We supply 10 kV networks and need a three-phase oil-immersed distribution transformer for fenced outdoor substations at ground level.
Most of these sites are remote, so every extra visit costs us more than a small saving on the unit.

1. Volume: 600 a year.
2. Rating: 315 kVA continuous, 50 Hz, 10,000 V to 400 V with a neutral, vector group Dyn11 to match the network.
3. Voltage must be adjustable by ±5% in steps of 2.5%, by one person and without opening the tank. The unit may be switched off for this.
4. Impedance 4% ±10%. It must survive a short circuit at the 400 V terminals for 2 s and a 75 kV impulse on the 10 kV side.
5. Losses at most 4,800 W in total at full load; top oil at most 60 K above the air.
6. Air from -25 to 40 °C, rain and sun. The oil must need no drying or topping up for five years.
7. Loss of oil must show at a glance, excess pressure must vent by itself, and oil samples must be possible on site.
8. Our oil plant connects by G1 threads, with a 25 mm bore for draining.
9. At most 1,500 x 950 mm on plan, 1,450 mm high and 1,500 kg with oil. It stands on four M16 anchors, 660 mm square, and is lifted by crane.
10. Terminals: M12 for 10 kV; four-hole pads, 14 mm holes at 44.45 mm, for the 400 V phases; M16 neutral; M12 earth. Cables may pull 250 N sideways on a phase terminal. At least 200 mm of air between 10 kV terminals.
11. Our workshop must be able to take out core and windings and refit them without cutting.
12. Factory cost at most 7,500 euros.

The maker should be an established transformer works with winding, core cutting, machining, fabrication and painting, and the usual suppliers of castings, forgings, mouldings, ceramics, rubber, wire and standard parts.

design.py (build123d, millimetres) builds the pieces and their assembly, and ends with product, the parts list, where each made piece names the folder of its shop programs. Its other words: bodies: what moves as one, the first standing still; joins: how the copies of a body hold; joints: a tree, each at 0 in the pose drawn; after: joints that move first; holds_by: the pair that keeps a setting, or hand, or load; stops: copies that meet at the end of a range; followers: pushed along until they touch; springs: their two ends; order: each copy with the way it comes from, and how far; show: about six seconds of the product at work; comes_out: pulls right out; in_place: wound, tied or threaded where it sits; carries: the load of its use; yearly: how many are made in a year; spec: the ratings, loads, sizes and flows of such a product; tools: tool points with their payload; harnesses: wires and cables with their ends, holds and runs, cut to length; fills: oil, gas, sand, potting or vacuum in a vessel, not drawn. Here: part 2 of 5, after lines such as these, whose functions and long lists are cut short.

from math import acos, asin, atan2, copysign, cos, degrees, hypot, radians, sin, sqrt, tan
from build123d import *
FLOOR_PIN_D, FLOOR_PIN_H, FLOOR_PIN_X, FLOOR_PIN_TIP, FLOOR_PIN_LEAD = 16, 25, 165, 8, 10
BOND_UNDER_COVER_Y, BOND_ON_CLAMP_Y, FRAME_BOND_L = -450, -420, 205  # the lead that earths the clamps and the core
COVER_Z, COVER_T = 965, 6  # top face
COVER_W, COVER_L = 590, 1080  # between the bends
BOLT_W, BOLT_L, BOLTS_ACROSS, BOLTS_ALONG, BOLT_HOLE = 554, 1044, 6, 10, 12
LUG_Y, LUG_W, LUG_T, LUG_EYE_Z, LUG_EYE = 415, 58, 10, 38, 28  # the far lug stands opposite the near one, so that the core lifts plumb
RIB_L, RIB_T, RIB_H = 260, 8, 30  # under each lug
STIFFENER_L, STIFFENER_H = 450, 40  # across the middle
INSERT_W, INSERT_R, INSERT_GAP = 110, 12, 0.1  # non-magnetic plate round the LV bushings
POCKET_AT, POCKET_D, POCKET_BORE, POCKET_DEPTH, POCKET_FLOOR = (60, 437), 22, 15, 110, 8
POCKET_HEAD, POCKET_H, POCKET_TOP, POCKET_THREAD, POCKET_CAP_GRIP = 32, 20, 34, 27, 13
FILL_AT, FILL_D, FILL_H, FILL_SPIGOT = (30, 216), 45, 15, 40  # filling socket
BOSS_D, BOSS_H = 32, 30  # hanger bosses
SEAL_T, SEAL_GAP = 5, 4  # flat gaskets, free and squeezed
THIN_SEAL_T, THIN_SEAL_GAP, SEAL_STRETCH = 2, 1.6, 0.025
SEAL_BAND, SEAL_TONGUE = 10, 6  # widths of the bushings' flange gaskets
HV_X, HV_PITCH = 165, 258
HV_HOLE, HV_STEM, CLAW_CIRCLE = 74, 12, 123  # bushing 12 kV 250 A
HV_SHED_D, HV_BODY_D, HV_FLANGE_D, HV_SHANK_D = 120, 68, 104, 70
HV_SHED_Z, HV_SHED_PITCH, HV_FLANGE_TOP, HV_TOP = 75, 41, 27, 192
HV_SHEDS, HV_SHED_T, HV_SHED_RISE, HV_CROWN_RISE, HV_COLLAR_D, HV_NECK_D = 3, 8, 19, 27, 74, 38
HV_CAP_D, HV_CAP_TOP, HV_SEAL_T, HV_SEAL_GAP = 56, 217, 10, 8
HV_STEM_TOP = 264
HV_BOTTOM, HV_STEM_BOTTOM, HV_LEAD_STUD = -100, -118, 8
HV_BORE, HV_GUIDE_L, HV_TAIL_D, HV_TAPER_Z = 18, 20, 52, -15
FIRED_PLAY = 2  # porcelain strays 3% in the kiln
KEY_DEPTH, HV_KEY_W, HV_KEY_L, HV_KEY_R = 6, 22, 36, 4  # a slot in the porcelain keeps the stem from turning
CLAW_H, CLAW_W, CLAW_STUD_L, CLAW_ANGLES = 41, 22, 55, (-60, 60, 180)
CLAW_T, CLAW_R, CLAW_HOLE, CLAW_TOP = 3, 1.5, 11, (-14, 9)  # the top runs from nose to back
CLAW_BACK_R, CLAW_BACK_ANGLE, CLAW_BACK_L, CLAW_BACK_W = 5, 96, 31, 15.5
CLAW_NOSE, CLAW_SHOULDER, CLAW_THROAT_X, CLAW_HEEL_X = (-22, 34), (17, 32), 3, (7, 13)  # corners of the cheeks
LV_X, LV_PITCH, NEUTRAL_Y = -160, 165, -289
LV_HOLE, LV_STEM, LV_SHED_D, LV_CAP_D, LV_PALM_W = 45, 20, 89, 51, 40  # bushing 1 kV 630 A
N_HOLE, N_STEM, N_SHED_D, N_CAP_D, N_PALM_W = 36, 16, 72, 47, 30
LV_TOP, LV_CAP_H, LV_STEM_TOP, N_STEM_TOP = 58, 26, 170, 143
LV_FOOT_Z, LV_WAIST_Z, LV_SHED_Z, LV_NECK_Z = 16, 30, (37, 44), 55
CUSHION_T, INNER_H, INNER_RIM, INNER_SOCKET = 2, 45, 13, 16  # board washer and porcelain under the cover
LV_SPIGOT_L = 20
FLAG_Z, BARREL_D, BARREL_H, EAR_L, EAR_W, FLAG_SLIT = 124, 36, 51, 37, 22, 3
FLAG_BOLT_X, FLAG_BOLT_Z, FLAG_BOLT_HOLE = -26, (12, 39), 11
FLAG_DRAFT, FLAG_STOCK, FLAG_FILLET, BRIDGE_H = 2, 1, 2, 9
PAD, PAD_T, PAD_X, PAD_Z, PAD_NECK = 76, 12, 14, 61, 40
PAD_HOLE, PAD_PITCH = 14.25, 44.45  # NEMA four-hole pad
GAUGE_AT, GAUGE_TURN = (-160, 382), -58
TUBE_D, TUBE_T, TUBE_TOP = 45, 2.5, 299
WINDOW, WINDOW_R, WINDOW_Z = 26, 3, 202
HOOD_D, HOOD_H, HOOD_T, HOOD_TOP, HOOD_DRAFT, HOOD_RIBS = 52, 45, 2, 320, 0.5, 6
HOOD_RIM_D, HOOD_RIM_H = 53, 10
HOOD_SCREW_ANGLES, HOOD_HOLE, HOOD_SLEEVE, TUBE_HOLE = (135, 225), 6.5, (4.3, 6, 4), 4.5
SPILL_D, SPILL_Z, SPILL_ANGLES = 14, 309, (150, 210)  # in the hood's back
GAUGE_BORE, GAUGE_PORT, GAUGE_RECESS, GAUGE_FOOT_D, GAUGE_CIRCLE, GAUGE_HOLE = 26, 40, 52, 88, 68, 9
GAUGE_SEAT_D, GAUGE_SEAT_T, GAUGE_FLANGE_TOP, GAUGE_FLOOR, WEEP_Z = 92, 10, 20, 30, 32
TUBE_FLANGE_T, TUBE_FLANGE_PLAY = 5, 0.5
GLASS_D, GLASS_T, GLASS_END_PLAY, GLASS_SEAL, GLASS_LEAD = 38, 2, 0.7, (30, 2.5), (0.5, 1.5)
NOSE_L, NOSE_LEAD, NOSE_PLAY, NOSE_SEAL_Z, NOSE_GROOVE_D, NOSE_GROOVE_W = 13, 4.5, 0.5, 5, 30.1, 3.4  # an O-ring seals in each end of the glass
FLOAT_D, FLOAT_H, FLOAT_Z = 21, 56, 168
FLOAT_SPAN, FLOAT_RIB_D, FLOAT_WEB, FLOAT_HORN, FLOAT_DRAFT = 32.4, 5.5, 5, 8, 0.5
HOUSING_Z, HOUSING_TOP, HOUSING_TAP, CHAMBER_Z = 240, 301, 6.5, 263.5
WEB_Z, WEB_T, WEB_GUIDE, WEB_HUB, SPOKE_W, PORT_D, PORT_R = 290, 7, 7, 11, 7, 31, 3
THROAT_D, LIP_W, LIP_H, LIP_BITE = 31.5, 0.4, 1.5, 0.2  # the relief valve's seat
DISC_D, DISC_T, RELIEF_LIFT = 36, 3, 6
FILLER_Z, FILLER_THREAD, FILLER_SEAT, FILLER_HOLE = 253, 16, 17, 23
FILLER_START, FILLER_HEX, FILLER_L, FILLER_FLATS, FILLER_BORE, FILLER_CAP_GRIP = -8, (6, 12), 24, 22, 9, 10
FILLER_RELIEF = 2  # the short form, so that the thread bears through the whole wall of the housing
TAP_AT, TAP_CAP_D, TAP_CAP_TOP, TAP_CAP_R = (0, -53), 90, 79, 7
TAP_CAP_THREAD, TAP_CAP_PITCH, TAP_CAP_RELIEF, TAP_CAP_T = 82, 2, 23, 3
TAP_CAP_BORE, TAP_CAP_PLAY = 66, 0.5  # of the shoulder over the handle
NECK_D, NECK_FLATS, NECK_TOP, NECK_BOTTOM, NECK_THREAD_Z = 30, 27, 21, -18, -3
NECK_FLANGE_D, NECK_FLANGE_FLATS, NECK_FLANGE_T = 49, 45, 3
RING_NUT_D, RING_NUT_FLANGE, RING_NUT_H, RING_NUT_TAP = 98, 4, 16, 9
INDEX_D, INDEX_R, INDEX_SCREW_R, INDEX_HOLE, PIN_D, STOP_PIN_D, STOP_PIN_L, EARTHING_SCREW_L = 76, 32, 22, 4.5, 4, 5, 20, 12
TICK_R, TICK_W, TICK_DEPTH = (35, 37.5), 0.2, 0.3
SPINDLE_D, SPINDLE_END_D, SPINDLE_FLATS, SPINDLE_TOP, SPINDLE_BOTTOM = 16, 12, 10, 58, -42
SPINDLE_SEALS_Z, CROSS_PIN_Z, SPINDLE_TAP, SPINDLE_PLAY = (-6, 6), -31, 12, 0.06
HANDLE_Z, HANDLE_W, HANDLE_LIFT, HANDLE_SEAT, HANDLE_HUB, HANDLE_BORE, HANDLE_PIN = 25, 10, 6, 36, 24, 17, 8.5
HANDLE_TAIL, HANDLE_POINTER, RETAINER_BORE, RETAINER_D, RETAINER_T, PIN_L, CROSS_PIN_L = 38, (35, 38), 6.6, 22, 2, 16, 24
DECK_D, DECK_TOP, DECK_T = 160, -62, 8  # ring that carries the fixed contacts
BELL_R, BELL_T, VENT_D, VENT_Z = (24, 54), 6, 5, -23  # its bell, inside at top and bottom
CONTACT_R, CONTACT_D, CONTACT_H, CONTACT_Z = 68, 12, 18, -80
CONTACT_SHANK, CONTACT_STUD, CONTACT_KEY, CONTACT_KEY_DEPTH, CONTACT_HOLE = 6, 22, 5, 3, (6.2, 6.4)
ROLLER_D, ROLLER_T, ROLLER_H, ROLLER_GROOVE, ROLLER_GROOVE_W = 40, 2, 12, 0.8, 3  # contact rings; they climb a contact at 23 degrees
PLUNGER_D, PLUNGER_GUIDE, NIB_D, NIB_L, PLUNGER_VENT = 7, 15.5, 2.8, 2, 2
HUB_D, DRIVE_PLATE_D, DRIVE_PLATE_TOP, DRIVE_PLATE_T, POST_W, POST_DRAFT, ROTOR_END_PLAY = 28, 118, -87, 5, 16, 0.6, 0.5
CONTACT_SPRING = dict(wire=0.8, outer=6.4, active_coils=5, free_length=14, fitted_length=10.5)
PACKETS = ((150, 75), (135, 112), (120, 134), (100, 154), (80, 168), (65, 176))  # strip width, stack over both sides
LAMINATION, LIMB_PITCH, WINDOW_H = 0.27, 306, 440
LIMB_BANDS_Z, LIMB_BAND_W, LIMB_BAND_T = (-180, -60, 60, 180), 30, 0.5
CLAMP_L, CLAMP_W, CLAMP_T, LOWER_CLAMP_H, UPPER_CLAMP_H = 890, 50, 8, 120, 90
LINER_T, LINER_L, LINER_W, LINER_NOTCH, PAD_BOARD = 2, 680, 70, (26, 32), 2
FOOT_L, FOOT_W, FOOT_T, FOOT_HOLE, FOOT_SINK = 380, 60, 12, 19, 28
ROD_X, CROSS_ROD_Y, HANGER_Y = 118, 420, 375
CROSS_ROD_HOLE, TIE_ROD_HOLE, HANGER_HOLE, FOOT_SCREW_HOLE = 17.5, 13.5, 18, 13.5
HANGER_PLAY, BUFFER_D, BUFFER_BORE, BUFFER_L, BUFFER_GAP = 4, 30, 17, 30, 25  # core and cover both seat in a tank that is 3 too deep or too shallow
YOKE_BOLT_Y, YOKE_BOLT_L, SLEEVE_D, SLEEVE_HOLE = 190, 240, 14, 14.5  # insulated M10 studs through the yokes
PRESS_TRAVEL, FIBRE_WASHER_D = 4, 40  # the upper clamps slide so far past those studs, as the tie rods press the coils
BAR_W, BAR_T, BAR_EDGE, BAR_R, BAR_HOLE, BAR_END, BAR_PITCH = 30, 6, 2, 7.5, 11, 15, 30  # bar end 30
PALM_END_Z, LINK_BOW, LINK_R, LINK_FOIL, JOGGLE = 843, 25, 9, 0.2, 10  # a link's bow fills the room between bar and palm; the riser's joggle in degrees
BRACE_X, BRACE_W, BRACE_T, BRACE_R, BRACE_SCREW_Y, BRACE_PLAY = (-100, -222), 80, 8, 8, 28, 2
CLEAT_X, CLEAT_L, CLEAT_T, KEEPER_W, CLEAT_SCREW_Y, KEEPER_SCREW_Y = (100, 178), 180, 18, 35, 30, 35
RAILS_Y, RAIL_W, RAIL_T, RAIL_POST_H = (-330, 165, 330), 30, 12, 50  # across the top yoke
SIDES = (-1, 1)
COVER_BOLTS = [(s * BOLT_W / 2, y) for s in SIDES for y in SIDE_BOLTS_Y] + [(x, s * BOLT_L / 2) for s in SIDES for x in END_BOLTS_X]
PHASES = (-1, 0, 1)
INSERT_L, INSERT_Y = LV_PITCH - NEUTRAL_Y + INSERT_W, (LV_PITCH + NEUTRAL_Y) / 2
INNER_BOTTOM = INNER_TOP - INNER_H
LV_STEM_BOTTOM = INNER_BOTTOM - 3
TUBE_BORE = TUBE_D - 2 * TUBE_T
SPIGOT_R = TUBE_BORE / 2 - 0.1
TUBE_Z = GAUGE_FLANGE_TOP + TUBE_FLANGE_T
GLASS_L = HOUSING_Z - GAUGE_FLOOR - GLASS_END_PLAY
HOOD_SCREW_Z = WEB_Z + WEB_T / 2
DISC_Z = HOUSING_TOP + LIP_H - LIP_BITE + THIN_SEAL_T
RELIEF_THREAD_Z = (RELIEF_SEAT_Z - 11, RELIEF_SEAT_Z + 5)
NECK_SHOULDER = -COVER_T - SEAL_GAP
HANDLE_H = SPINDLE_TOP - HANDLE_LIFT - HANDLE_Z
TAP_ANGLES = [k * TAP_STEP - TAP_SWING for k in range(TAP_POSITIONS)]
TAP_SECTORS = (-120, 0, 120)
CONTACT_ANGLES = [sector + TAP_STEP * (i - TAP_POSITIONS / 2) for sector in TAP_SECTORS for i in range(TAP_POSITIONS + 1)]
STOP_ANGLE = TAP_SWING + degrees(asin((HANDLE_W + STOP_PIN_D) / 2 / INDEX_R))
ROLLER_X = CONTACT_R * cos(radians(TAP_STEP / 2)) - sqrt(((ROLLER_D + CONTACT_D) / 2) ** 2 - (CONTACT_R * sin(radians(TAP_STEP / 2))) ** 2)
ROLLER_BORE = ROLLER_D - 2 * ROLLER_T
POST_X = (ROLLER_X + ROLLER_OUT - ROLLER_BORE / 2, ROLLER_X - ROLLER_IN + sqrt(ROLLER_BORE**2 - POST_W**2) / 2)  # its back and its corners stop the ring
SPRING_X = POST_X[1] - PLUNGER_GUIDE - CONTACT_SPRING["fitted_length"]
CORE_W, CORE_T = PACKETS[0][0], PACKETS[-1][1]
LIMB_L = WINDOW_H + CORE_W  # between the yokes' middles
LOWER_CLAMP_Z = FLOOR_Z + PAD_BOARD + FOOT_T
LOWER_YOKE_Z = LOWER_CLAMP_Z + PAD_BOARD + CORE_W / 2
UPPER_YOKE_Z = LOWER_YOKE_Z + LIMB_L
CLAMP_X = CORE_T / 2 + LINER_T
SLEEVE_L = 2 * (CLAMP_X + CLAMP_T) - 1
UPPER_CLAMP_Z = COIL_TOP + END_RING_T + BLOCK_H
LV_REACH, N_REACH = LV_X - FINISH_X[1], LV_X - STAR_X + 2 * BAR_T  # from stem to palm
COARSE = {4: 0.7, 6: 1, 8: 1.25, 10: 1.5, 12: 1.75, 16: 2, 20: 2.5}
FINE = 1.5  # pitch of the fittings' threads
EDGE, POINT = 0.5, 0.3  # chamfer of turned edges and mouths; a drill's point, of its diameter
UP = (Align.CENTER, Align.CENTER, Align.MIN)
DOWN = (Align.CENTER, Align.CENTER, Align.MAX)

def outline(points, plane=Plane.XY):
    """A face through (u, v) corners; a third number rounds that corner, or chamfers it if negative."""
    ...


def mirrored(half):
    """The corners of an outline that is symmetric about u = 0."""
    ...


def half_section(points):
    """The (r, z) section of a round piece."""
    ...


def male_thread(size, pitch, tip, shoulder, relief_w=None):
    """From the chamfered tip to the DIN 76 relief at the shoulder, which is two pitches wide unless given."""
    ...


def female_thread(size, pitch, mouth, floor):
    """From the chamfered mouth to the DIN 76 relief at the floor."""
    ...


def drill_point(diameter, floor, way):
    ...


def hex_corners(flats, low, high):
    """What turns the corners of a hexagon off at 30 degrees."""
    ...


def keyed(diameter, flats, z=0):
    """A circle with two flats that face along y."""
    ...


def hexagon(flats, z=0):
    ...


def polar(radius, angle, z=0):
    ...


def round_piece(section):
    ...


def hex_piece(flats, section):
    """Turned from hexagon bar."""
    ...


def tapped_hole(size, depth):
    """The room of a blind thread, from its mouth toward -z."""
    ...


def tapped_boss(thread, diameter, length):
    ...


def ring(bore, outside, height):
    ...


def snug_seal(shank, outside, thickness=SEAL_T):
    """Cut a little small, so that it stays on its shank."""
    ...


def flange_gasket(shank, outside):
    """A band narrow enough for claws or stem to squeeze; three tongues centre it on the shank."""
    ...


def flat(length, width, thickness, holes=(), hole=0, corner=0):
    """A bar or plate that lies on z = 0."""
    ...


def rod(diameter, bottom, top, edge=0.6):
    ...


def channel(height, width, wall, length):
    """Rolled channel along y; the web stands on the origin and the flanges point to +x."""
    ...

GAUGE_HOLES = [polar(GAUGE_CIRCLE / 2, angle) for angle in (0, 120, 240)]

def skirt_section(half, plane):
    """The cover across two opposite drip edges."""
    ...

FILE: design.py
def make_cover():
    with BuildPart() as part:
        extrude(skirt_section(COVER_W / 2, Plane.XZ), COVER_L / 2, both=True)
        extrude(skirt_section(COVER_L / 2, Plane.YZ), COVER_W / 2, both=True)
        with Locations(*COVER_BOLTS):
            Hole(BOLT_HOLE / 2)
        with Locations(*[(HV_X, p * HV_PITCH) for p in PHASES]):
            Hole(HV_HOLE / 2)
        with BuildSketch():
            with Locations((LV_X, INSERT_Y)):
                RectangleRounded(INSERT_W + 2 * INSERT_GAP, INSERT_L + 2 * INSERT_GAP, INSERT_R + INSERT_GAP)
        extrude(amount=-COVER_T, mode=Mode.SUBTRACT)
        with Locations(GAUGE_AT):
            Hole(GAUGE_PORT / 2)
        with Locations(POCKET_AT):
            Hole(POCKET_D / 2 + 0.25)
        with Locations(FILL_AT):
            Hole(FILL_SPIGOT / 2 + 0.25)
        extrude(Pos(TAP_AT) * keyed(NECK_D + 0.5, NECK_FLATS + 0.4), -COVER_T, mode=Mode.SUBTRACT)
    return part.part


def make_cover_insert():
    """Stainless, so that no steel ring closes round a stem that carries 455 A."""
    with BuildPart() as part:
        add(flat(INSERT_W, INSERT_L, COVER_T, [(0, p * LV_PITCH - INSERT_Y) for p in PHASES], LV_HOLE, INSERT_R))
        with Locations((0, NEUTRAL_Y - INSERT_Y)):
            Hole(N_HOLE / 2)
    return part.part


def make_cover_rib():
    """Carries the weight of core and coils from two hangers to a lug."""
    return flat(RIB_L, RIB_T, RIB_H)


def make_cover_stiffener():
    """Keeps the oil's pressure from bulging the cover; stainless, as it crosses the insert."""
    return flat(STIFFENER_L, RIB_T, STIFFENER_H)


def make_cover_lug():
    with BuildPart() as part:
        with BuildSketch(Plane.XZ):
            Rectangle(LUG_W, LUG_EYE_Z, align=(Align.CENTER, Align.MIN))
            with Locations((0, LUG_EYE_Z)):
                Circle(LUG_W / 2)
                Circle(LUG_EYE / 2, mode=Mode.SUBTRACT)
        extrude(amount=LUG_T / 2, both=True)
    return part.part


def make_hanger_boss():
    return tapped_boss(16, BOSS_D, BOSS_H)


def make_thermometer_pocket():
    r, head = POCKET_D / 2, POCKET_HEAD / 2
    return round_piece([(0, -POCKET_DEPTH), (r, -POCKET_DEPTH, -2), (r, 0), (head, 0), (head, POCKET_H, -EDGE),
                        *male_thread(POCKET_THREAD, FINE, POCKET_TOP, POCKET_H)[::-1],
                        (POCKET_BORE / 2, POCKET_TOP, -EDGE), *drill_point(POCKET_BORE, POCKET_FLOOR - POCKET_DEPTH, -1)])


def screw_cap(thread, flats, grip):
    """A seal lies between its floor and the neck's end."""
    floor = grip + THIN_SEAL_GAP
    return hex_piece(flats, [*hex_corners(flats, 0, floor + 4), (0, floor + 4), (0, floor), *female_thread(thread, FINE, 0, floor)[::-1]])


def cap_seal(thread):
    return rod(thread - 2, 0, THIN_SEAL_T, edge=0)


def make_pocket_cap():
    return screw_cap(POCKET_THREAD, POCKET_HEAD, POCKET_CAP_GRIP)


def make_pocket_cap_seal():
    return cap_seal(POCKET_THREAD)


# ================================================================ HV bushing
def make_hv_insulator():
    shed, body, flange, shank, collar, neck = (d / 2 for d in (HV_SHED_D, HV_BODY_D, HV_FLANGE_D, HV_SHANK_D, HV_COLLAR_D, HV_NECK_D))
    bore, guide, guide_z = HV_BORE / 2, HV_STEM / 2 + 0.5, HV_TOP - HV_GUIDE_L
    section = [(bore, HV_BOTTOM), (HV_TAIL_D / 2, HV_BOTTOM, 3), (shank, HV_TAPER_Z), (shank, SEAL_GAP), (flange, SEAL_GAP, 2), (flange, HV_FLANGE_TOP, 6),
               (collar, HV_FLANGE_TOP), (collar, CLAW_H, 3), (body - 1, CLAW_H + 2)]
    for k in range(HV_SHEDS):
        z = HV_SHED_Z + k * HV_SHED_PITCH
        section += [(body - (k == 0), z + 1, 4), (shed, z, 3), (shed, z + HV_SHED_T, 4)]
        section += [(body, z + HV_SHED_RISE, 6)] if k < HV_SHEDS - 1 else [(neck, z + HV_CROWN_RISE, 8)]
    section += [(neck, HV_TOP), (guide, HV_TOP), (guide, guide_z), (bore, guide_z - 2 * (bore - guide))]
    with BuildPart() as part:
        revolve(half_section(section), Axis.Z)
        with Locations((0, 0, HV_BOTTOM)):
            Box(HV_SHANK_D, HV_KEY_W + FIRED_PLAY, KEY_DEPTH, align=UP, mode=Mode.SUBTRACT)
    return part.part


def make_hv_cap():
    r, bore, neck, seat, rim = HV_CAP_D / 2, HV_STEM / 2 + 0.5, HV_NECK_D / 2, HV_TOP + HV_SEAL_GAP, HV_TOP + 1
    with BuildPart() as part:
        revolve(half_section([(bore, seat), (neck - 1, seat), (neck, rim), (r, rim, 4), (r - 1, HV_CAP_TOP, 12), (bore, HV_CAP_TOP)]), Axis.Z)
    return part.part


def make_hv_gasket():
    return flange_gasket(HV_SHANK_D, HV_FLANGE_D - 4)


def make_hv_stem_seal():
    return snug_seal(HV_STEM, HV_STEM + 2 * HV_SEAL_T, HV_SEAL_T)


def make_hv_stem():
    """The stud at its foot takes the lug of the coil leads."""
    r = HV_STEM / 2
    return round_piece([(0, HV_STEM_BOTTOM), *male_thread(HV_LEAD_STUD, COARSE[HV_LEAD_STUD], HV_STEM_BOTTOM, HV_BOTTOM),
                        (r, HV_BOTTOM, -EDGE), (r, HV_STEM_TOP, -1.2), (0, HV_STEM_TOP)])


def make_hv_stem_key():
    return flat(HV_KEY_L, HV_KEY_W, KEY_DEPTH, [(0, 0)], HV_STEM + 0.1, HV_KEY_R)


CHEEK_TOP = CLAW_H - CLAW_T - CLAW_R
CLAW_CHEEK = [(CLAW_TOP[0], CHEEK_TOP), (*CLAW_NOSE, 3), (CLAW_NOSE[0] + 1, HV_FLANGE_TOP), (CLAW_THROAT_X, HV_FLANGE_TOP, 12),
              (CLAW_HEEL_X[0], 0), (CLAW_HEEL_X[1], 0), (*CLAW_SHOULDER, 3), (CLAW_TOP[1], CHEEK_TOP)]


def make_claw():
    """The origin lies under its stud; the cheeks' noses point to -x and bear on the porcelain, their heels on the cover."""
    half, t, a = CLAW_W / 2, CLAW_T, radians(CLAW_BACK_ANGLE)
    fold = Axis((CLAW_TOP[1], 0, CLAW_H - t - CLAW_BACK_R), (0, 1, 0))
    with BuildPart() as part:
        arch = [(half, CLAW_H, CLAW_R + t), (half, 0), (half - t, 0), (half - t, CLAW_H - t, CLAW_R)]
        extrude(outline(mirrored(arch), Plane.YZ), CLAW_H, both=True)
        extrude(outline([(CLAW_TOP[0], CLAW_H), *CLAW_CHEEK, (CLAW_TOP[1], CLAW_H)], Plane.XZ), CLAW_W, both=True, mode=Mode.INTERSECT)
        # The back folds down between the cheeks
        neck = half - t - CLAW_R
        revolve(outline(mirrored([(neck, CLAW_H - t), (neck, CLAW_H)]), Plane.YZ.offset(CLAW_TOP[1])), fold, CLAW_BACK_ANGLE)
        back = Plane(fold.position, x_dir=(0, 1, 0), z_dir=(cos(a), 0, -sin(a)))
        extrude(outline(mirrored([(CLAW_BACK_W / 2, CLAW_BACK_R), (CLAW_BACK_W / 2, CLAW_BACK_R + t)]), back), CLAW_BACK_L)
        Hole(CLAW_HOLE / 2)
    return part.part


# ================================================================ LV and neutral bushings
def lv_insulator(hole, stem, shed_d, cap_d):
    shed, cap, spigot, bore = shed_d / 2, cap_d / 2, (hole - FIRED_PLAY) / 2, (stem + FIRED_PLAY) / 2
    with BuildPart() as part:
        revolve(half_section([(bore, -LV_SPIGOT_L), (spigot, -LV_SPIGOT_L, 2), (spigot, SEAL_GAP), (shed, SEAL_GAP, 2), (shed, LV_FOOT_Z, 5),
                              (cap + 2, LV_WAIST_Z, 3), (cap + 2, LV_SHED_Z[0], 3), (shed, LV_SHED_Z[0], 3), (shed, LV_SHED_Z[1], 4),
                              (cap, LV_NECK_Z, 3), (cap, LV_TOP), (bore, LV_TOP)]), Axis.Z)
    return part.part


def lv_cap(stem, cap_d):
    with BuildPart() as part:
        revolve(half_section([(stem / 2 + 0.5, 0), (cap_d / 2, 0, 2), (cap_d / 2, LV_CAP_H, 6), (stem / 2 + 0.5, LV_CAP_H)]), Axis.Z)
    return part.part


def inner_insulator(hole, stem, palm_w):
    r, bore, socket, floor = hole / 2 + INNER_RIM, (stem + FIRED_PLAY) / 2, (hole + FIRED_PLAY) / 2, INNER_H - INNER_SOCKET
    with BuildPart() as part:
        revolve(half_section([(bore, 0), (r, 0, 4), (r, INNER_H, 2), (socket, INNER_H), (socket, floor, 2), (bore, floor)]), Axis.Z)
        Box(3 * r, palm_w + FIRED_PLAY, KEY_DEPTH, align=UP, mode=Mode.SUBTRACT)
    return part.part


def palm(stem, width, reach):
    """An angle brazed on the stem's foot: one leg keys into the porcelain, the other hangs at reach and takes the link."""
    t, end = BAR_T, PALM_END_Z - COVER_Z - INNER_BOTTOM
    with BuildPart() as part:
        extrude(outline([(-width / 2, 0), (reach, 0, BAR_R), (reach, end), (reach + t, end), (reach + t, t, BAR_R + t), (-width / 2, t)], Plane.XZ), width / 2, both=True)
        Hole((stem + 0.25) / 2)
        with Locations(*[Plane.YZ * Pos(0, end + BAR_END + k * BAR_PITCH) for k in range(2)]):
            Hole(BAR_HOLE / 2)
    return part.part


def make_lv_insulator():
    return lv_insulator(LV_HOLE, LV_STEM, LV_SHED_D, LV_CAP_D)


def make_lv_cap():
    return lv_cap(LV_STEM, LV_CAP_D)


def make_lv_inner_insulator():
    return inner_insulator(LV_HOLE, LV_STEM, LV_PALM_W)


def make_lv_gasket():
    return flange_gasket(LV_HOLE - FIRED_PLAY, LV_SHED_D - 5)


def make_lv_stem_seal():
    return snug_seal(LV_STEM, LV_CAP_D - 3)


def make_lv_cushion():
    return ring(LV_HOLE - 0.5, LV_HOLE + 2 * INNER_RIM, CUSHION_T)


def make_lv_stem():
    return rod(LV_STEM, LV_STEM_BOTTOM, LV_STEM_TOP, edge=2)


def make_lv_palm():
    return palm(LV_STEM, LV_PALM_W, LV_REACH)


def make_neutral_insulator():
    return lv_insulator(N_HOLE, N_STEM, N_SHED_D, N_CAP_D)


def make_neutral_cap():
    return lv_cap(N_STEM, N_CAP_D)


def make_neutral_inner_insulator():
    return inner_insulator(N_HOLE, N_STEM, N_PALM_W)


def make_neutral_gasket():
    return flange_gasket(N_HOLE - FIRED_PLAY, N_SHED_D - 4)


def make_neutral_stem_seal():
    return snug_seal(N_STEM, N_CAP_D - 3)


def make_neutral_cushion():
    return ring(N_HOLE - 0.5, N_HOLE + 2 * INNER_RIM, CUSHION_T)


def make_neutral_stem():
    return rod(N_STEM, LV_STEM_BOTTOM, N_STEM_TOP, edge=1.5)


def make_neutral_palm():
    return palm(N_STEM, N_PALM_W, N_REACH)


PAD_HOLES = [(a * PAD_PITCH / 2, PAD_Z + (PAD + b * PAD_PITCH) / 2) for a in SIDES for b in SIDES]


def flag_forging():
    """Parted at y = 0, with stock on both faces of the pad."""
    slope, r, neck, half, bridge = tan(radians(FLAG_DRAFT)), BARREL_D / 2, PAD_NECK / 2, PAD / 2, BARREL_H - BRIDGE_H
    back, front = PAD_X - FLAG_STOCK, PAD_X + PAD_T + FLAG_STOCK
    with BuildPart() as pad:
        shape = [(0, bridge), (neck, bridge + slope * neck, 1), (neck, PAD_Z, 3), (half, PAD_Z + slope * (half - neck), 2),
                 (half, PAD_Z + PAD - slope * half, 2), (0, PAD_Z + PAD)]
        extrude(outline(mirrored(shape), Plane.YZ), 2 * front)
        extrude(outline(mirrored([(0, back - slope * half), (half, back), (half, front), (0, front + slope * half)]), Plane.YX), -PAD_Z - PAD, mode=Mode.INTERSECT)
    with BuildPart() as part:
        with BuildSketch() as barrel:
            Circle(r)
            add(outline([(0, EAR_W / 2), (slope * EAR_W / 2 - EAR_L, EAR_W / 2, 1), (-EAR_L, 0), (slope * EAR_W / 2 - EAR_L, -EAR_W / 2, 1), (0, -EAR_W / 2)]))
            fillet(barrel.vertices().filter_by_position(Axis.X, -r, -1), 3)
        extrude(amount=BARREL_H)
        extrude(outline(mirrored([(0, bridge), (r - 1, bridge + slope * (r - 1)), (r - 1, BARREL_H)]), Plane.YZ), PAD_X)
        extrude(outline(mirrored([(0, 0), (neck, slope * neck), (neck, BARREL_H - slope * neck), (0, BARREL_H)]), Plane.YZ), EAR_L, both=True, mode=Mode.INTERSECT)
        add(pad.part)
        for z, reach in ((bridge, r), (BARREL_H, PAD_X)):  # under and over the bridge
            corner = part.edges().filter_by_position(Axis.Z, z - 1, z + 1).filter_by_position(Axis.X, r / 2, reach)
            fillet(corner.filter_by(lambda edge: hypot(edge.center().X, edge.center().Y) < r + 0.1), FLAG_FILLET)
    return part.part


def make_flag():
    """Screws onto the stem; two bolts draw the slit barrel shut."""
    with BuildPart() as part:
        add(flag_forging())
        with Locations((PAD_X + PAD_T, 0, 0)):
            Box(PAD_T, PAD, PAD_Z + PAD, align=(Align.MIN, Align.CENTER, Align.MIN), mode=Mode.SUBTRACT)
        with Locations((PAD_X, 0, PAD_Z - 3)):
            Box(PAD_T, PAD, PAD + 3, align=(Align.MAX, Align.CENTER, Align.MIN), mode=Mode.SUBTRACT)
        with Locations(*[Plane.YZ * Pos(hole) for hole in PAD_HOLES]):
            Hole(PAD_HOLE / 2)
        Hole(LV_STEM / 2)
        with Locations(*[Plane.XZ * Pos(FLAG_BOLT_X, z) for z in FLAG_BOLT_Z]):
            Hole(FLAG_BOLT_HOLE / 2)
        Box(EAR_L, FLAG_SLIT, BARREL_H, align=(Align.MAX, Align.CENTER, Align.MIN), mode=Mode.SUBTRACT)
    return part.part


# ================================================================ Oil gauge with relief valve; the window faces +x
def make_gauge_seat():
    """Welded round its rim, and from below in the cover's port, so that no oil reaches the screw holes."""
    with BuildPart() as part:
        add(ring(GAUGE_BORE, GAUGE_SEAT_D, GAUGE_SEAT_T))
        with Locations(*GAUGE_HOLES):
            Hole(4)
    return part.part


def make_gauge_gasket():
    return ring(GAUGE_RECESS - 2 * SEAL_BAND, GAUGE_RECESS - 1, SEAL_T)


def glass_nose(shoulder, way):
    """From the shoulder past the O-ring's groove to the tip that leads into the glass."""
    r, root, near, far = (GLASS_D - NOSE_PLAY) / 2 - GLASS_T, NOSE_GROOVE_D / 2, NOSE_SEAL_Z - NOSE_GROOVE_W / 2, NOSE_SEAL_Z + NOSE_GROOVE_W / 2
    nose = [(r, 0), (r, near), (root, near), (root, far), (r, far), (r, NOSE_L - NOSE_LEAD), (root, NOSE_L)]
    return [(SPIGOT_R, shoulder, -EDGE), *[(u, shoulder + way * v) for u, v in nose]]


def make_gauge_foot():
    """Its rim is screwed down on the seat; the recess sets the gasket's squeeze."""
    bore, r, recess, roof = GAUGE_BORE / 2, GAUGE_FOOT_D / 2, GAUGE_RECESS / 2, GAUGE_SEAT_T + SEAL_GAP
    with BuildPart() as part:
        add(round_piece([(bore, roof, -EDGE), (recess, roof), (recess, GAUGE_SEAT_T, -EDGE), (r, GAUGE_SEAT_T, -EDGE), (r, GAUGE_FLANGE_TOP, -EDGE),
                         (SPIGOT_R, GAUGE_FLANGE_TOP), *glass_nose(GAUGE_FLOOR, 1), (bore, GAUGE_FLOOR + NOSE_L, -EDGE)]))
        with Locations(*GAUGE_HOLES):
            Hole(GAUGE_HOLE / 2)
    return part.part


def radial(angle, radius, z):
    """A plane that faces outward."""
    return Plane(polar(radius, angle, z), x_dir=polar(1, angle + 90), z_dir=polar(1, angle))


def hood_screws(radius):
    return [radial(angle, radius, HOOD_SCREW_Z) for angle in HOOD_SCREW_ANGLES]


def make_gauge_tube():
    """Rain that comes in at the window runs out of the weep hole."""
    r = TUBE_D / 2
    with BuildPart() as part:
        with Locations((0, 0, TUBE_Z)):
            add(ring(TUBE_BORE, TUBE_D, TUBE_TOP - TUBE_Z))
        with BuildSketch(radial(0, r, WINDOW_Z)):
            RectangleRounded(WINDOW, WINDOW, WINDOW_R)
        extrude(amount=-r, mode=Mode.SUBTRACT)
        with Locations(radial(180, r, FILLER_Z)):
            Hole(FILLER_HOLE / 2, r)
        with Locations(*hood_screws(r), radial(180, r, WEEP_Z)):
            Hole(TUBE_HOLE / 2, 2 * TUBE_T)
    return part.part


def make_tube_flange():
    """Welded to the tube, and held by the foot's screws: the tube goes on after O-ring and glass, and lifts off them again."""
    with BuildPart() as part:
        add(ring(TUBE_BORE + TUBE_FLANGE_PLAY, GAUGE_FOOT_D, TUBE_FLANGE_T))
        with Locations(*GAUGE_HOLES):
            Hole(GAUGE_HOLE / 2)
    return part.part


def make_sight_glass():
    """Both mouths are ground to lead the O-rings in."""
    r, bore, (flare, lead) = GLASS_D / 2, GLASS_D / 2 - GLASS_T, GLASS_LEAD
    return round_piece([(bore + flare, 0), (r, 0), (r, GLASS_L), (bore + flare, GLASS_L), (bore, GLASS_L - lead), (bore, lead)])


def make_float():
    """Closed-cell nitrile foam, parted at its middle. Three ribs centre it in the glass and hold it off both ends, so that a surge passes round it."""
    def drafted(diameter, end):
        r = diameter / 2
        return round_piece([(0, end), (r - FLOAT_DRAFT, end), (r, FLOAT_H / 2), (r - FLOAT_DRAFT, FLOAT_H - end), (0, FLOAT_H - end)])

    body, web, rib = drafted(FLOAT_D, FLOAT_HORN), drafted(FLOAT_WEB, FLOAT_HORN), drafted(FLOAT_RIB_D, 0)
    with BuildPart() as part:
        add(body)
        with PolarLocations((FLOAT_SPAN - FLOAT_RIB_D) / 2, 3, start_angle=60):
            add(rib)
        with PolarLocations(FLOAT_D / 2, 3, start_angle=60):
            add(web)
    return part.part


def web_ports():
    """What is open of the web: all but the guide's hub and two spokes, into which the hood's screws go."""
    with BuildSketch() as sketch:
        Circle(PORT_D / 2 - PORT_R)
        Circle(WEB_HUB / 2 + PORT_R, mode=Mode.SUBTRACT)
        with Locations(*[Rot(0, 0, angle) for angle in HOOD_SCREW_ANGLES]):
            Rectangle(PORT_D, SPOKE_W + 2 * PORT_R, align=(Align.MIN, Align.CENTER), mode=Mode.SUBTRACT)
        offset(amount=PORT_R)
    return sketch.sketch


def relief_housing_blank():
    bore, throat, guide, lip, r = GAUGE_BORE / 2, THROAT_D / 2, WEB_GUIDE / 2, HOUSING_TOP + LIP_H, TUBE_D / 2
    return round_piece([(bore, HOUSING_Z - NOSE_L, -EDGE), *glass_nose(HOUSING_Z, -1)[::-1], (SPIGOT_R, TUBE_TOP), (r, TUBE_TOP), (r, HOUSING_TOP, -EDGE),
                        (throat + LIP_W + LIP_H, HOUSING_TOP), (throat + LIP_W, lip), (throat, lip),
                        (throat, WEB_Z + WEB_T), (guide, WEB_Z + WEB_T), (guide, WEB_Z), (throat, WEB_Z), (throat, CHAMBER_Z), (bore, CHAMBER_Z)])


def make_relief_housing():
    """From the tank to the hood's spill holes the way is about as wide as a 25 mm bore."""
    screw_hole, ports = tapped_hole(4, HOUSING_TAP), web_ports()
    with BuildPart() as part:
        add(relief_housing_blank())
        extrude(Pos(0, 0, WEB_Z) * ports, WEB_T, mode=Mode.SUBTRACT)
        with Locations(radial(180, SPIGOT_R, FILLER_Z)):
            CounterBoreHole(FILLER_THREAD / 2, FILLER_HOLE / 2, SPIGOT_R - FILLER_SEAT, SPIGOT_R)
        with Locations(radial(180, FILLER_SEAT, FILLER_Z)):
            Cone(0, FILLER_THREAD / 2 + EDGE, FILLER_THREAD / 2 + EDGE, align=DOWN, mode=Mode.SUBTRACT)
        with Locations(*hood_screws(SPIGOT_R)):
            add(screw_hole, mode=Mode.SUBTRACT)
    return part.part


def make_relief_seal():
    """40 Shore, so that the spring sinks the narrow lip into it."""
    return snug_seal(WEB_GUIDE - 0.1, DISC_D - 1, THIN_SEAL_T)


def make_relief_disc():
    """Disc and guide post; the peg on top meets the hood at full lift."""
    (end, shoulder), post, top = RELIEF_THREAD_Z, WEB_GUIDE / 2 - 0.05, HOOD_TOP - HOOD_T - RELIEF_LIFT
    return round_piece([(0, end), *male_thread(6, COARSE[6], end, shoulder), (3, shoulder), (post, shoulder + 1), (post, DISC_Z), (DISC_D / 2, DISC_Z, -EDGE),
                        (DISC_D / 2, DISC_Z + DISC_T), (4, DISC_Z + DISC_T), (4, top), (0, top)])


def hood_moulding():
    """Ribs hold it off the tube, so that relieved oil runs out under its rim."""
    r, low, roof, tube = HOOD_D / 2, HOOD_TOP - HOOD_H, HOOD_TOP - HOOD_T, TUBE_D / 2
    inside, rim, step = r - HOOD_T, HOOD_RIM_D / 2, low + HOOD_RIM_H

    def section(z, tip, wall, crest):
        half = [(crest, tip), (crest + 0.15, wall - 0.35), (crest + 0.7, wall + 0.1), (crest + 0.7, wall + 0.5)]
        return outline(mirrored(half), Plane.YX.offset(-z))

    with BuildPart() as rib:
        loft([section(low, tube + 0.35, inside + 0.4, 0.2), section(roof, tube - 0.05, inside - HOOD_DRAFT, 0.5)])
    with BuildPart() as part:
        add(round_piece([(0, HOOD_TOP), (r - HOOD_DRAFT, HOOD_TOP, 3), (r, step + 1, 1), (rim - 0.15, step, 1), (rim, low),
                         (inside + 0.4, low), (inside + 0.25, step, 1), (inside - 0.1, step + 1, 1), (inside - HOOD_DRAFT, roof, 0.8), (0, roof)]))
        with PolarLocations(0, HOOD_RIBS):
            add(rib.part)
    return part.part


SPILL_HOLES = [radial(angle, HOOD_D / 2, SPILL_Z) for angle in SPILL_ANGLES]


def make_gauge_hood():
    """Its screws clamp through steel sleeves; a surge leaves by the spill holes, away from the bushings."""
    with BuildPart() as part:
        add(hood_moulding())
        with Locations(*hood_screws(HOOD_D / 2)):
            Hole(HOOD_HOLE / 2, 2 * HOOD_T)
        with Locations(*SPILL_HOLES):
            Hole(SPILL_D / 2, 2 * HOOD_T)
    return part.part


def make_filler_gasket():
    return ring(FILLER_THREAD - 1, FILLER_FLATS - 1, THIN_SEAL_T)


def make_filler_neck():
    bore, corners = FILLER_BORE / 2, hex_corners(FILLER_FLATS, *FILLER_HEX)
    return hex_piece(FILLER_FLATS, [(bore, FILLER_START), *male_thread(FILLER_THREAD, FINE, FILLER_START, 0, FILLER_RELIEF), (corners[0][0], 0), *corners,
                                    *male_thread(FILLER_THREAD, FINE, FILLER_L, FILLER_HEX[1])[::-1], (bore, FILLER_L)])


def make_filler_cap_seal():
    return cap_seal(FILLER_THREAD)


def make_filler_cap():
    return screw_cap(FILLER_THREAD, FILLER_FLATS, FILLER_CAP_GRIP)


# ================================================================ Off-circuit tap changer
def make_tap_neck():
    """Moulded into the base, which grips its groove and the flats of its flange; the gasket bears on metal."""
    bore, r, flange, under = SPINDLE_D / 2, NECK_D / 2, NECK_FLANGE_D / 2, NECK_SHOULDER - NECK_FLANGE_T
    with BuildPart() as part:
        add(round_piece([(bore, NECK_BOTTOM + 2), (bore + 0.8, NECK_BOTTOM), (r, NECK_BOTTOM), (r, under - 3), (r - 2, under - 3), (r - 2, under), (flange, under),
                         (flange, NECK_SHOULDER), (r, NECK_SHOULDER), (r, NECK_TOP, -1), (bore, NECK_TOP, -EDGE)]))
        flats = [(NECK_FLANGE_FLATS / 2, NECK_BOTTOM), (NECK_FLANGE_FLATS / 2, NECK_SHOULDER), (NECK_FLATS / 2, NECK_SHOULDER), (NECK_FLATS / 2, NECK_TOP)]
        extrude(outline(mirrored(flats), Plane.YZ), NECK_FLANGE_D, both=True, mode=Mode.INTERSECT)
    return part.part


BELL_INSIDE = [(BELL_R[1], DECK_TOP - DECK_T), (BELL_R[0], NECK_BOTTOM, 3), (0, NECK_BOTTOM)]
BELL_ANGLE = degrees(atan2(BELL_R[1] - BELL_R[0], NECK_BOTTOM - DECK_TOP + DECK_T))
VENTS = [Rot(0, 0, angle + 60) * Pos(BELL_R[0] + (NECK_BOTTOM - VENT_Z) * tan(radians(BELL_ANGLE)), 0, VENT_Z) * Rot(0, 90 - BELL_ANGLE, 0) for angle in TAP_SECTORS]


def tap_base_moulding():
    def outside(z):
        return BELL_R[0] + (NECK_BOTTOM - z) * tan(radians(BELL_ANGLE)) + BELL_T / cos(radians(BELL_ANGLE))

    brow = NECK_SHOULDER - 6
    with BuildPart() as part:
        add(round_piece([(0, NECK_SHOULDER), (outside(brow) - 1, NECK_SHOULDER, 1), (outside(brow), brow), (outside(DECK_TOP), DECK_TOP, 2),
                         (DECK_D / 2 - 0.5, DECK_TOP, 1), (DECK_D / 2, DECK_TOP - DECK_T), *BELL_INSIDE]))
        with Locations(*[polar(CONTACT_R, angle, DECK_TOP) for angle in CONTACT_ANGLES]):
            Cone(CONTACT_HOLE[0] / 2, CONTACT_HOLE[1] / 2, DECK_T, align=DOWN, mode=Mode.SUBTRACT)
    return part.part


def make_tap_base():
    """Three vents let the air out of the bell."""
    with BuildPart() as part:
        add(tap_base_moulding())
        Hole(SPINDLE_D / 2 + 2)
        add(make_tap_neck(), mode=Mode.SUBTRACT)
        with Locations(*VENTS):
            Hole(VENT_D / 2, BELL_T + 1)
    return part.part


def make_tap_gasket():
    return ring(NECK_D + 1, NECK_FLANGE_FLATS, SEAL_T)

def contact_section(stud):
    r, blank = CONTACT_D / 2, (6 - 0.65 * COARSE[6]) / 2
    start = [(blank, CONTACT_SHANK + 1), (stud / 2, CONTACT_SHANK + 1)] if stud > 2 * blank else []
    return [(0, -CONTACT_H), (r - 1.5, -CONTACT_H), (r, 1.5 - CONTACT_H), (r, 0), (3, 0), (3, CONTACT_SHANK - 1), (blank, CONTACT_SHANK), *start,
            (stud / 2, CONTACT_STUD - stud / 2 + 2.3), (2.3, CONTACT_STUD), (0, CONTACT_STUD)]


def make_fixed_contact():
    """The origin lies under the deck; its M6 stud takes the tap lead, while a key holds the head."""
    with BuildPart() as part:
        add(round_piece(contact_section(6)))
        extrude(hexagon(CONTACT_KEY, -CONTACT_H), CONTACT_KEY_DEPTH, mode=Mode.SUBTRACT)
    return part.part


ROTOR_TOP, ROTOR_UNDER = NECK_BOTTOM - ROTOR_END_PLAY, DRIVE_PLATE_TOP - DRIVE_PLATE_T
ROTOR_CORE = [(8, ROTOR_UNDER), (7, SPINDLE_BOTTOM), (SPINDLE_END_D / 2 - 0.5, SPINDLE_BOTTOM), (SPINDLE_END_D / 2 - 1, ROTOR_TOP)]


def tap_rotor_moulding():
    hub = HUB_D / 2
    with BuildPart() as part:
        add(round_piece([*ROTOR_CORE, (hub - 1.5, ROTOR_TOP), (hub, DRIVE_PLATE_TOP, 3), (DRIVE_PLATE_D / 2 - 0.2, DRIVE_PLATE_TOP), (DRIVE_PLATE_D / 2, ROTOR_UNDER)]))
        # Three posts, each inside a contact ring
        rise = CONTACT_Z - DRIVE_PLATE_TOP
        for angle in TAP_SECTORS:
            with BuildSketch(Plane.XY.offset(DRIVE_PLATE_TOP).rotated((0, 0, angle))):
                with Locations((POST_X[0] + POST_W / 2, 0)):
                    Circle(POST_W / 2)
                    Rectangle(POST_X[1] - POST_X[0] - POST_W / 2, POST_W, align=(Align.MIN, Align.CENTER))
            extrude(amount=2 * rise, taper=POST_DRAFT)
    return part.part


GUIDE_DEPTH = POST_X[1] - SPRING_X - POINT * (PLUNGER_D - CONTACT_SPRING["outer"])  # the spring seats in the drill's cone
GUIDE_VENTS = [polar(SPRING_X + CONTACT_SPRING["fitted_length"] / 2, angle, CONTACT_Z) for angle in TAP_SECTORS]


def make_tap_rotor():
    """Each post guides a plunger, with its spring behind it; a vent lets the oil in and out."""
    guide = round_piece([(0, 0), (PLUNGER_D / 2, 0), *drill_point(PLUNGER_D, -GUIDE_DEPTH, -1)])
    with BuildPart() as part:
        add(tap_rotor_moulding())
        Hole(SPINDLE_END_D / 2)
        with Locations(*[radial(angle, POST_X[1], CONTACT_Z) for angle in TAP_SECTORS]):
            add(guide, mode=Mode.SUBTRACT)
        with Locations(*GUIDE_VENTS):
            Cylinder(PLUNGER_VENT / 2, ROLLER_H, align=UP, mode=Mode.SUBTRACT)
        with Locations(Plane.XZ * Pos(0, CROSS_PIN_Z)):
            Hole(PIN_D / 2)
    return part.part


def make_contact_ring():
    r, bore, half, root, groove = ROLLER_D / 2, ROLLER_BORE / 2, ROLLER_H / 2, ROLLER_BORE / 2 + ROLLER_GROOVE, ROLLER_GROOVE_W / 2
    return round_piece([(bore, -half), (r, -half, -EDGE), (r, half, -EDGE), (bore, half), (bore, groove), (root, groove), (root, -groove), (bore, -groove)])


def make_contact_plunger():
    """Along z from its spring's seat; its nib runs in the ring's groove."""
    r, nib, tail = PLUNGER_D / 2 - 0.05, NIB_D / 2, CONTACT_SPRING["fitted_length"]
    tip = ROLLER_X - SPRING_X + sqrt((ROLLER_BORE / 2 + ROLLER_GROOVE) ** 2 - nib**2)
    return round_piece([(0, tail), (r, tail, -EDGE / 2), (r, tip - NIB_L, -EDGE), (nib, tip - NIB_L), (nib, tip), (0, tip)])


def make_tap_spindle():
    r, end, flats = (SPINDLE_D - SPINDLE_PLAY) / 2, (SPINDLE_END_D - SPINDLE_PLAY) / 2, (SPINDLE_FLATS - 2 * SPINDLE_PLAY) / 2
    screw_hole = tapped_hole(6, SPINDLE_TAP)
    with BuildPart() as part:
        add(round_piece([(0, SPINDLE_BOTTOM), (end, SPINDLE_BOTTOM, -EDGE), (end, NECK_BOTTOM), (r, NECK_BOTTOM, -EDGE), (r, HANDLE_Z, -EDGE), (end, HANDLE_Z),
                         (end, SPINDLE_TOP, -EDGE), (0, SPINDLE_TOP)]))
        with Locations(*[(0, s * (flats + r / 2), HANDLE_Z) for s in SIDES]):
            Box(2 * r, r, SPINDLE_TOP, align=UP, mode=Mode.SUBTRACT)
        # Grooves for two O-rings and the DIN 6799 clip
        for z, width, root in [(z - 1.65, 3.3, 12.1) for z in SPINDLE_SEALS_Z] + [(NECK_TOP - 0.05, 1.35, 12)]:
            add(Pos(0, 0, z) * ring(root, 2 * SPINDLE_D, width), mode=Mode.SUBTRACT)
        with Locations((0, 0, SPINDLE_TOP)):
            add(screw_hole, mode=Mode.SUBTRACT)
        with Locations(Plane.XZ * Pos(0, CROSS_PIN_Z)):
            Hole(PIN_D / 2)
    return part.part


def make_tap_ring_nut():
    """A set screw through it bites the cover, and earths neck, spindle and handle."""
    bore, r, screw_hole = NECK_D / 2, RING_NUT_D / 2, tapped_hole(4, RING_NUT_TAP)
    with BuildPart() as part:
        add(round_piece([(bore, 0, -EDGE), (r, 0, -EDGE), (r, RING_NUT_FLANGE, -EDGE), *male_thread(TAP_CAP_THREAD, TAP_CAP_PITCH, RING_NUT_H, RING_NUT_FLANGE)[::-1],
                         (bore, RING_NUT_H, -EDGE)]))
        Box(2 * RING_NUT_D, TAP_CAP_D, RING_NUT_H, align=UP, mode=Mode.INTERSECT)
        with Locations(*[(0, s * INDEX_SCREW_R, RING_NUT_H) for s in SIDES]):
            add(screw_hole, mode=Mode.SUBTRACT)
        with Locations((-INDEX_SCREW_R, 0)):
            Hole(3)
    return part.part


def index_blank():
    with BuildPart() as part:
        Cylinder(INDEX_D / 2, NECK_TOP - RING_NUT_H, align=UP)
        extrude(keyed(NECK_D + 0.3, NECK_FLATS + 0.2), NECK_TOP, mode=Mode.SUBTRACT)
    return part.part


def make_index_plate():
    """Keyed on the neck and screwed to the ring nut, which it locks; a tick marks each tap."""
    with BuildPart() as part:
        add(index_blank())
        with Locations(*[polar(INDEX_R, angle) for angle in TAP_ANGLES]):
            Hole(INDEX_HOLE / 2)
        with Locations(*[polar(INDEX_R, s * STOP_ANGLE) for s in SIDES]):
            Hole(STOP_PIN_D / 2)
        with Locations(*[(0, s * INDEX_SCREW_R) for s in SIDES]):
            Hole(INDEX_HOLE / 2)
        with BuildSketch(Plane.XY.offset(NECK_TOP - RING_NUT_H)):
            with Locations(*[Rot(0, 0, angle) * Pos(sum(TICK_R) / 2, 0) for angle in TAP_ANGLES]):
                Rectangle(TICK_R[1] - TICK_R[0], TICK_W)
        extrude(amount=-TICK_DEPTH, mode=Mode.SUBTRACT)
    return part.part


def make_tap_handle():
    half, (shoulder, tip) = HANDLE_W / 2, HANDLE_POINTER
    pin_hole = round_piece([(0, 0), (PIN_D / 2, 0), *drill_point(PIN_D, HANDLE_PIN, 1)])
    with BuildPart() as part:
        with BuildSketch() as sketch:
            Circle(HANDLE_HUB / 2)
            add(outline([(-HANDLE_TAIL, -half, 3), (shoulder, -half, 2), (tip, 0, 1), (shoulder, half, 2), (-HANDLE_TAIL, half, 3)]))
            fillet([v for v in sketch.vertices() if abs(v.X) < HANDLE_HUB / 2], 5.5)
        extrude(amount=HANDLE_H)
        Box(SPINDLE_END_D, SPINDLE_FLATS, HANDLE_H, align=UP, mode=Mode.SUBTRACT)
        with Locations((0, 0, HANDLE_SEAT - HANDLE_Z)):
            Cylinder(HANDLE_BORE / 2, HANDLE_H, align=UP, mode=Mode.SUBTRACT)
        with Locations((INDEX_R, 0, 0)):
            add(pin_hole, mode=Mode.SUBTRACT)
    return part.part


def make_spring_retainer():
    return ring(RETAINER_BORE, RETAINER_D, RETAINER_T)


def make_tap_cap():
    """Its shoulder lands on a handle that has not dropped into a tap, so that it cannot be screwed home."""
    r, core, bore, roof = TAP_CAP_D / 2, (TAP_CAP_THREAD - TAP_CAP_PITCH) / 2, TAP_CAP_BORE / 2, TAP_CAP_TOP - TAP_CAP_T
    shoulder = HANDLE_Z + HANDLE_H + TAP_CAP_PLAY
    return round_piece([(0, TAP_CAP_TOP), (r, TAP_CAP_TOP, TAP_CAP_R), (r, RING_NUT_FLANGE, -EDGE),
                        *female_thread(TAP_CAP_THREAD, TAP_CAP_PITCH, RING_NUT_FLANGE, TAP_CAP_RELIEF), (core, TAP_CAP_RELIEF),
                        (core, shoulder), (bore, shoulder, -EDGE), (bore, roof, 3), (0, roof)])


# ================================================================ Core: stepped packets of mitred strip, stacked along x
def laminated(strip):
    """strip(w) gives the outline of a lamination of half width w."""
    # Each step-lap joint is drawn at its middle step
    with BuildPart() as part:
        for width, stack in PACKETS:
            extrude(outline(strip(width / 2), Plane.YZ), stack / 2, both=True)
    return part.part


def yoke_bolts(z):
    return [Plane.YZ * Pos(s * YOKE_BOLT_Y, z) for s in SIDES]


def make_yoke():
    p = LIMB_PITCH
    with BuildPart() as part:
        add(laminated(lambda w: [(-p - w, -w), (p + w, -w), (p - w, w), (w, w), (0, 0), (-w, w), (w - p, w)]))
        with Locations(*yoke_bolts(0)):
            Hole(SLEEVE_HOLE / 2)
    return part.part


def make_outer_limb():
    h = LIMB_L / 2
    return laminated(lambda w: [(-w, w - h), (w, -h - w), (w, h + w), (-w, h - w)])


def make_centre_limb():
    h = LIMB_L / 2
    return laminated(lambda w: [(0, -h), (w, w - h), (w, h - w), (0, h), (-w, h - w), (-w, w - h)])


def make_limb_band():
    """Wound taut over the packets' corners while the limb is still clamped on the stacking table."""
    quarter = [(stack / 2, width / 2) for width, stack in PACKETS]
    corners = outline(mirrored(quarter + [(x, -y) for x, y in quarter[::-1]]))
    with BuildPart() as part:
        with BuildSketch():
            offset(corners, LIMB_BAND_T)
            add(corners, mode=Mode.SUBTRACT)
        extrude(amount=LIMB_BAND_W / 2, both=True)
    return part.part


def yoke_clamp(height, yoke_z, stud_hole, bottom_holes, top_holes):
    """Flange holes are (y, diameter)."""
    with BuildPart() as part:
        add(channel(height, CLAMP_W, CLAMP_T, CLAMP_L))
        with Locations(*[Plane.YZ * Pos(s * CROSS_ROD_Y, height / 2) for s in SIDES]):
            Hole(CROSS_ROD_HOLE / 2)
        with Locations(*yoke_bolts(yoke_z)):
            Hole(stud_hole / 2)
        for z, holes in ((0, bottom_holes), (height - CLAMP_T, top_holes)):
            for y, diameter in holes:
                with Locations((ROD_X - CLAMP_X, y, z)):
                    Cylinder(diameter / 2, CLAMP_T, align=UP, mode=Mode.SUBTRACT)
    return part.part


TIE_HOLES = [(s * LIMB_PITCH / 2, TIE_ROD_HOLE) for s in SIDES]
HANGER_HOLES = [(s * HANGER_Y, HANGER_HOLE) for s in SIDES]


def make_lower_clamp():
    return yoke_clamp(LOWER_CLAMP_H, LOWER_YOKE_Z - LOWER_CLAMP_Z, SLEEVE_HOLE, [(s * LIMB_PITCH, FOOT_SCREW_HOLE) for s in SIDES], TIE_HOLES)


def upper_clamp(bottom_holes, top_holes):
    return yoke_clamp(UPPER_CLAMP_H, UPPER_YOKE_Z - UPPER_CLAMP_Z, SLEEVE_D + 2 * PRESS_TRAVEL, TIE_HOLES + bottom_holes, HANGER_HOLES + top_holes)


def make_lv_upper_clamp():
    brace_holes = [(p * LIMB_PITCH + s * BRACE_SCREW_Y, 8) for p in PHASES for s in SIDES]
    earths_and_rails = [(-y, 8) for y in (0, BOND_ON_CLAMP_Y, *RAILS_Y)]
    return upper_clamp(brace_holes, earths_and_rails)


def make_hv_upper_clamp():
    cleat_holes = [(p * LIMB_PITCH + s * CLEAT_SCREW_Y, 8) for p in PHASES for s in SIDES]
    return upper_clamp(cleat_holes, [(y, 8) for y in RAILS_Y])


def make_clamp_liner():
    """The notch passes the core's earth strap."""
    with BuildPart() as part:
        add(flat(LINER_T, LINER_L, LINER_W))
        with Locations((0, 0, LINER_W)):
            Box(LINER_T, *LINER_NOTCH, align=DOWN, mode=Mode.SUBTRACT)
        with Locations(*yoke_bolts(LINER_W / 2)):
            Hole(SLEEVE_HOLE / 2)
    return part.part


def make_yoke_bolt_sleeve():
    return ring(10.4, SLEEVE_D, SLEEVE_L)


def make_insulating_washer():
    return ring(10.5, FIBRE_WASHER_D, LINER_T)


def make_hanger_buffer():
    """Squeezed between the hanger's nuts and the clamp, it holds the core down on its pins."""
    return ring(BUFFER_BORE, BUFFER_D, BUFFER_L)


FOOT_HOLES = [(s * FLOOR_PIN_X, 0) for s in SIDES]
FOOT_FIXINGS = [(s * ROD_X, 0) for s in SIDES]


def make_core_foot():
    """The countersinks lead it onto the floor pins and clear their welds."""
    with BuildPart() as part:
        add(flat(FOOT_L, FOOT_W, FOOT_T))
        with Locations(*[Plane(hole, z_dir=(0, 0, -1)) for hole in FOOT_HOLES]):
            CounterSinkHole(FOOT_HOLE / 2, FOOT_SINK / 2, counter_sink_angle=90)
        with Locations(*FOOT_FIXINGS):
            Hole(6)
    return part.part


def make_foot_pad():
    """Its holes clear the welds of the floor pins and the screws' tips."""
    return flat(FOOT_L, FOOT_W, PAD_BOARD, FOOT_HOLES + FOOT_FIXINGS, FOOT_SINK)


def make_yoke_pad():
    return flat(CORE_T, FOOT_W + 10, PAD_BOARD)
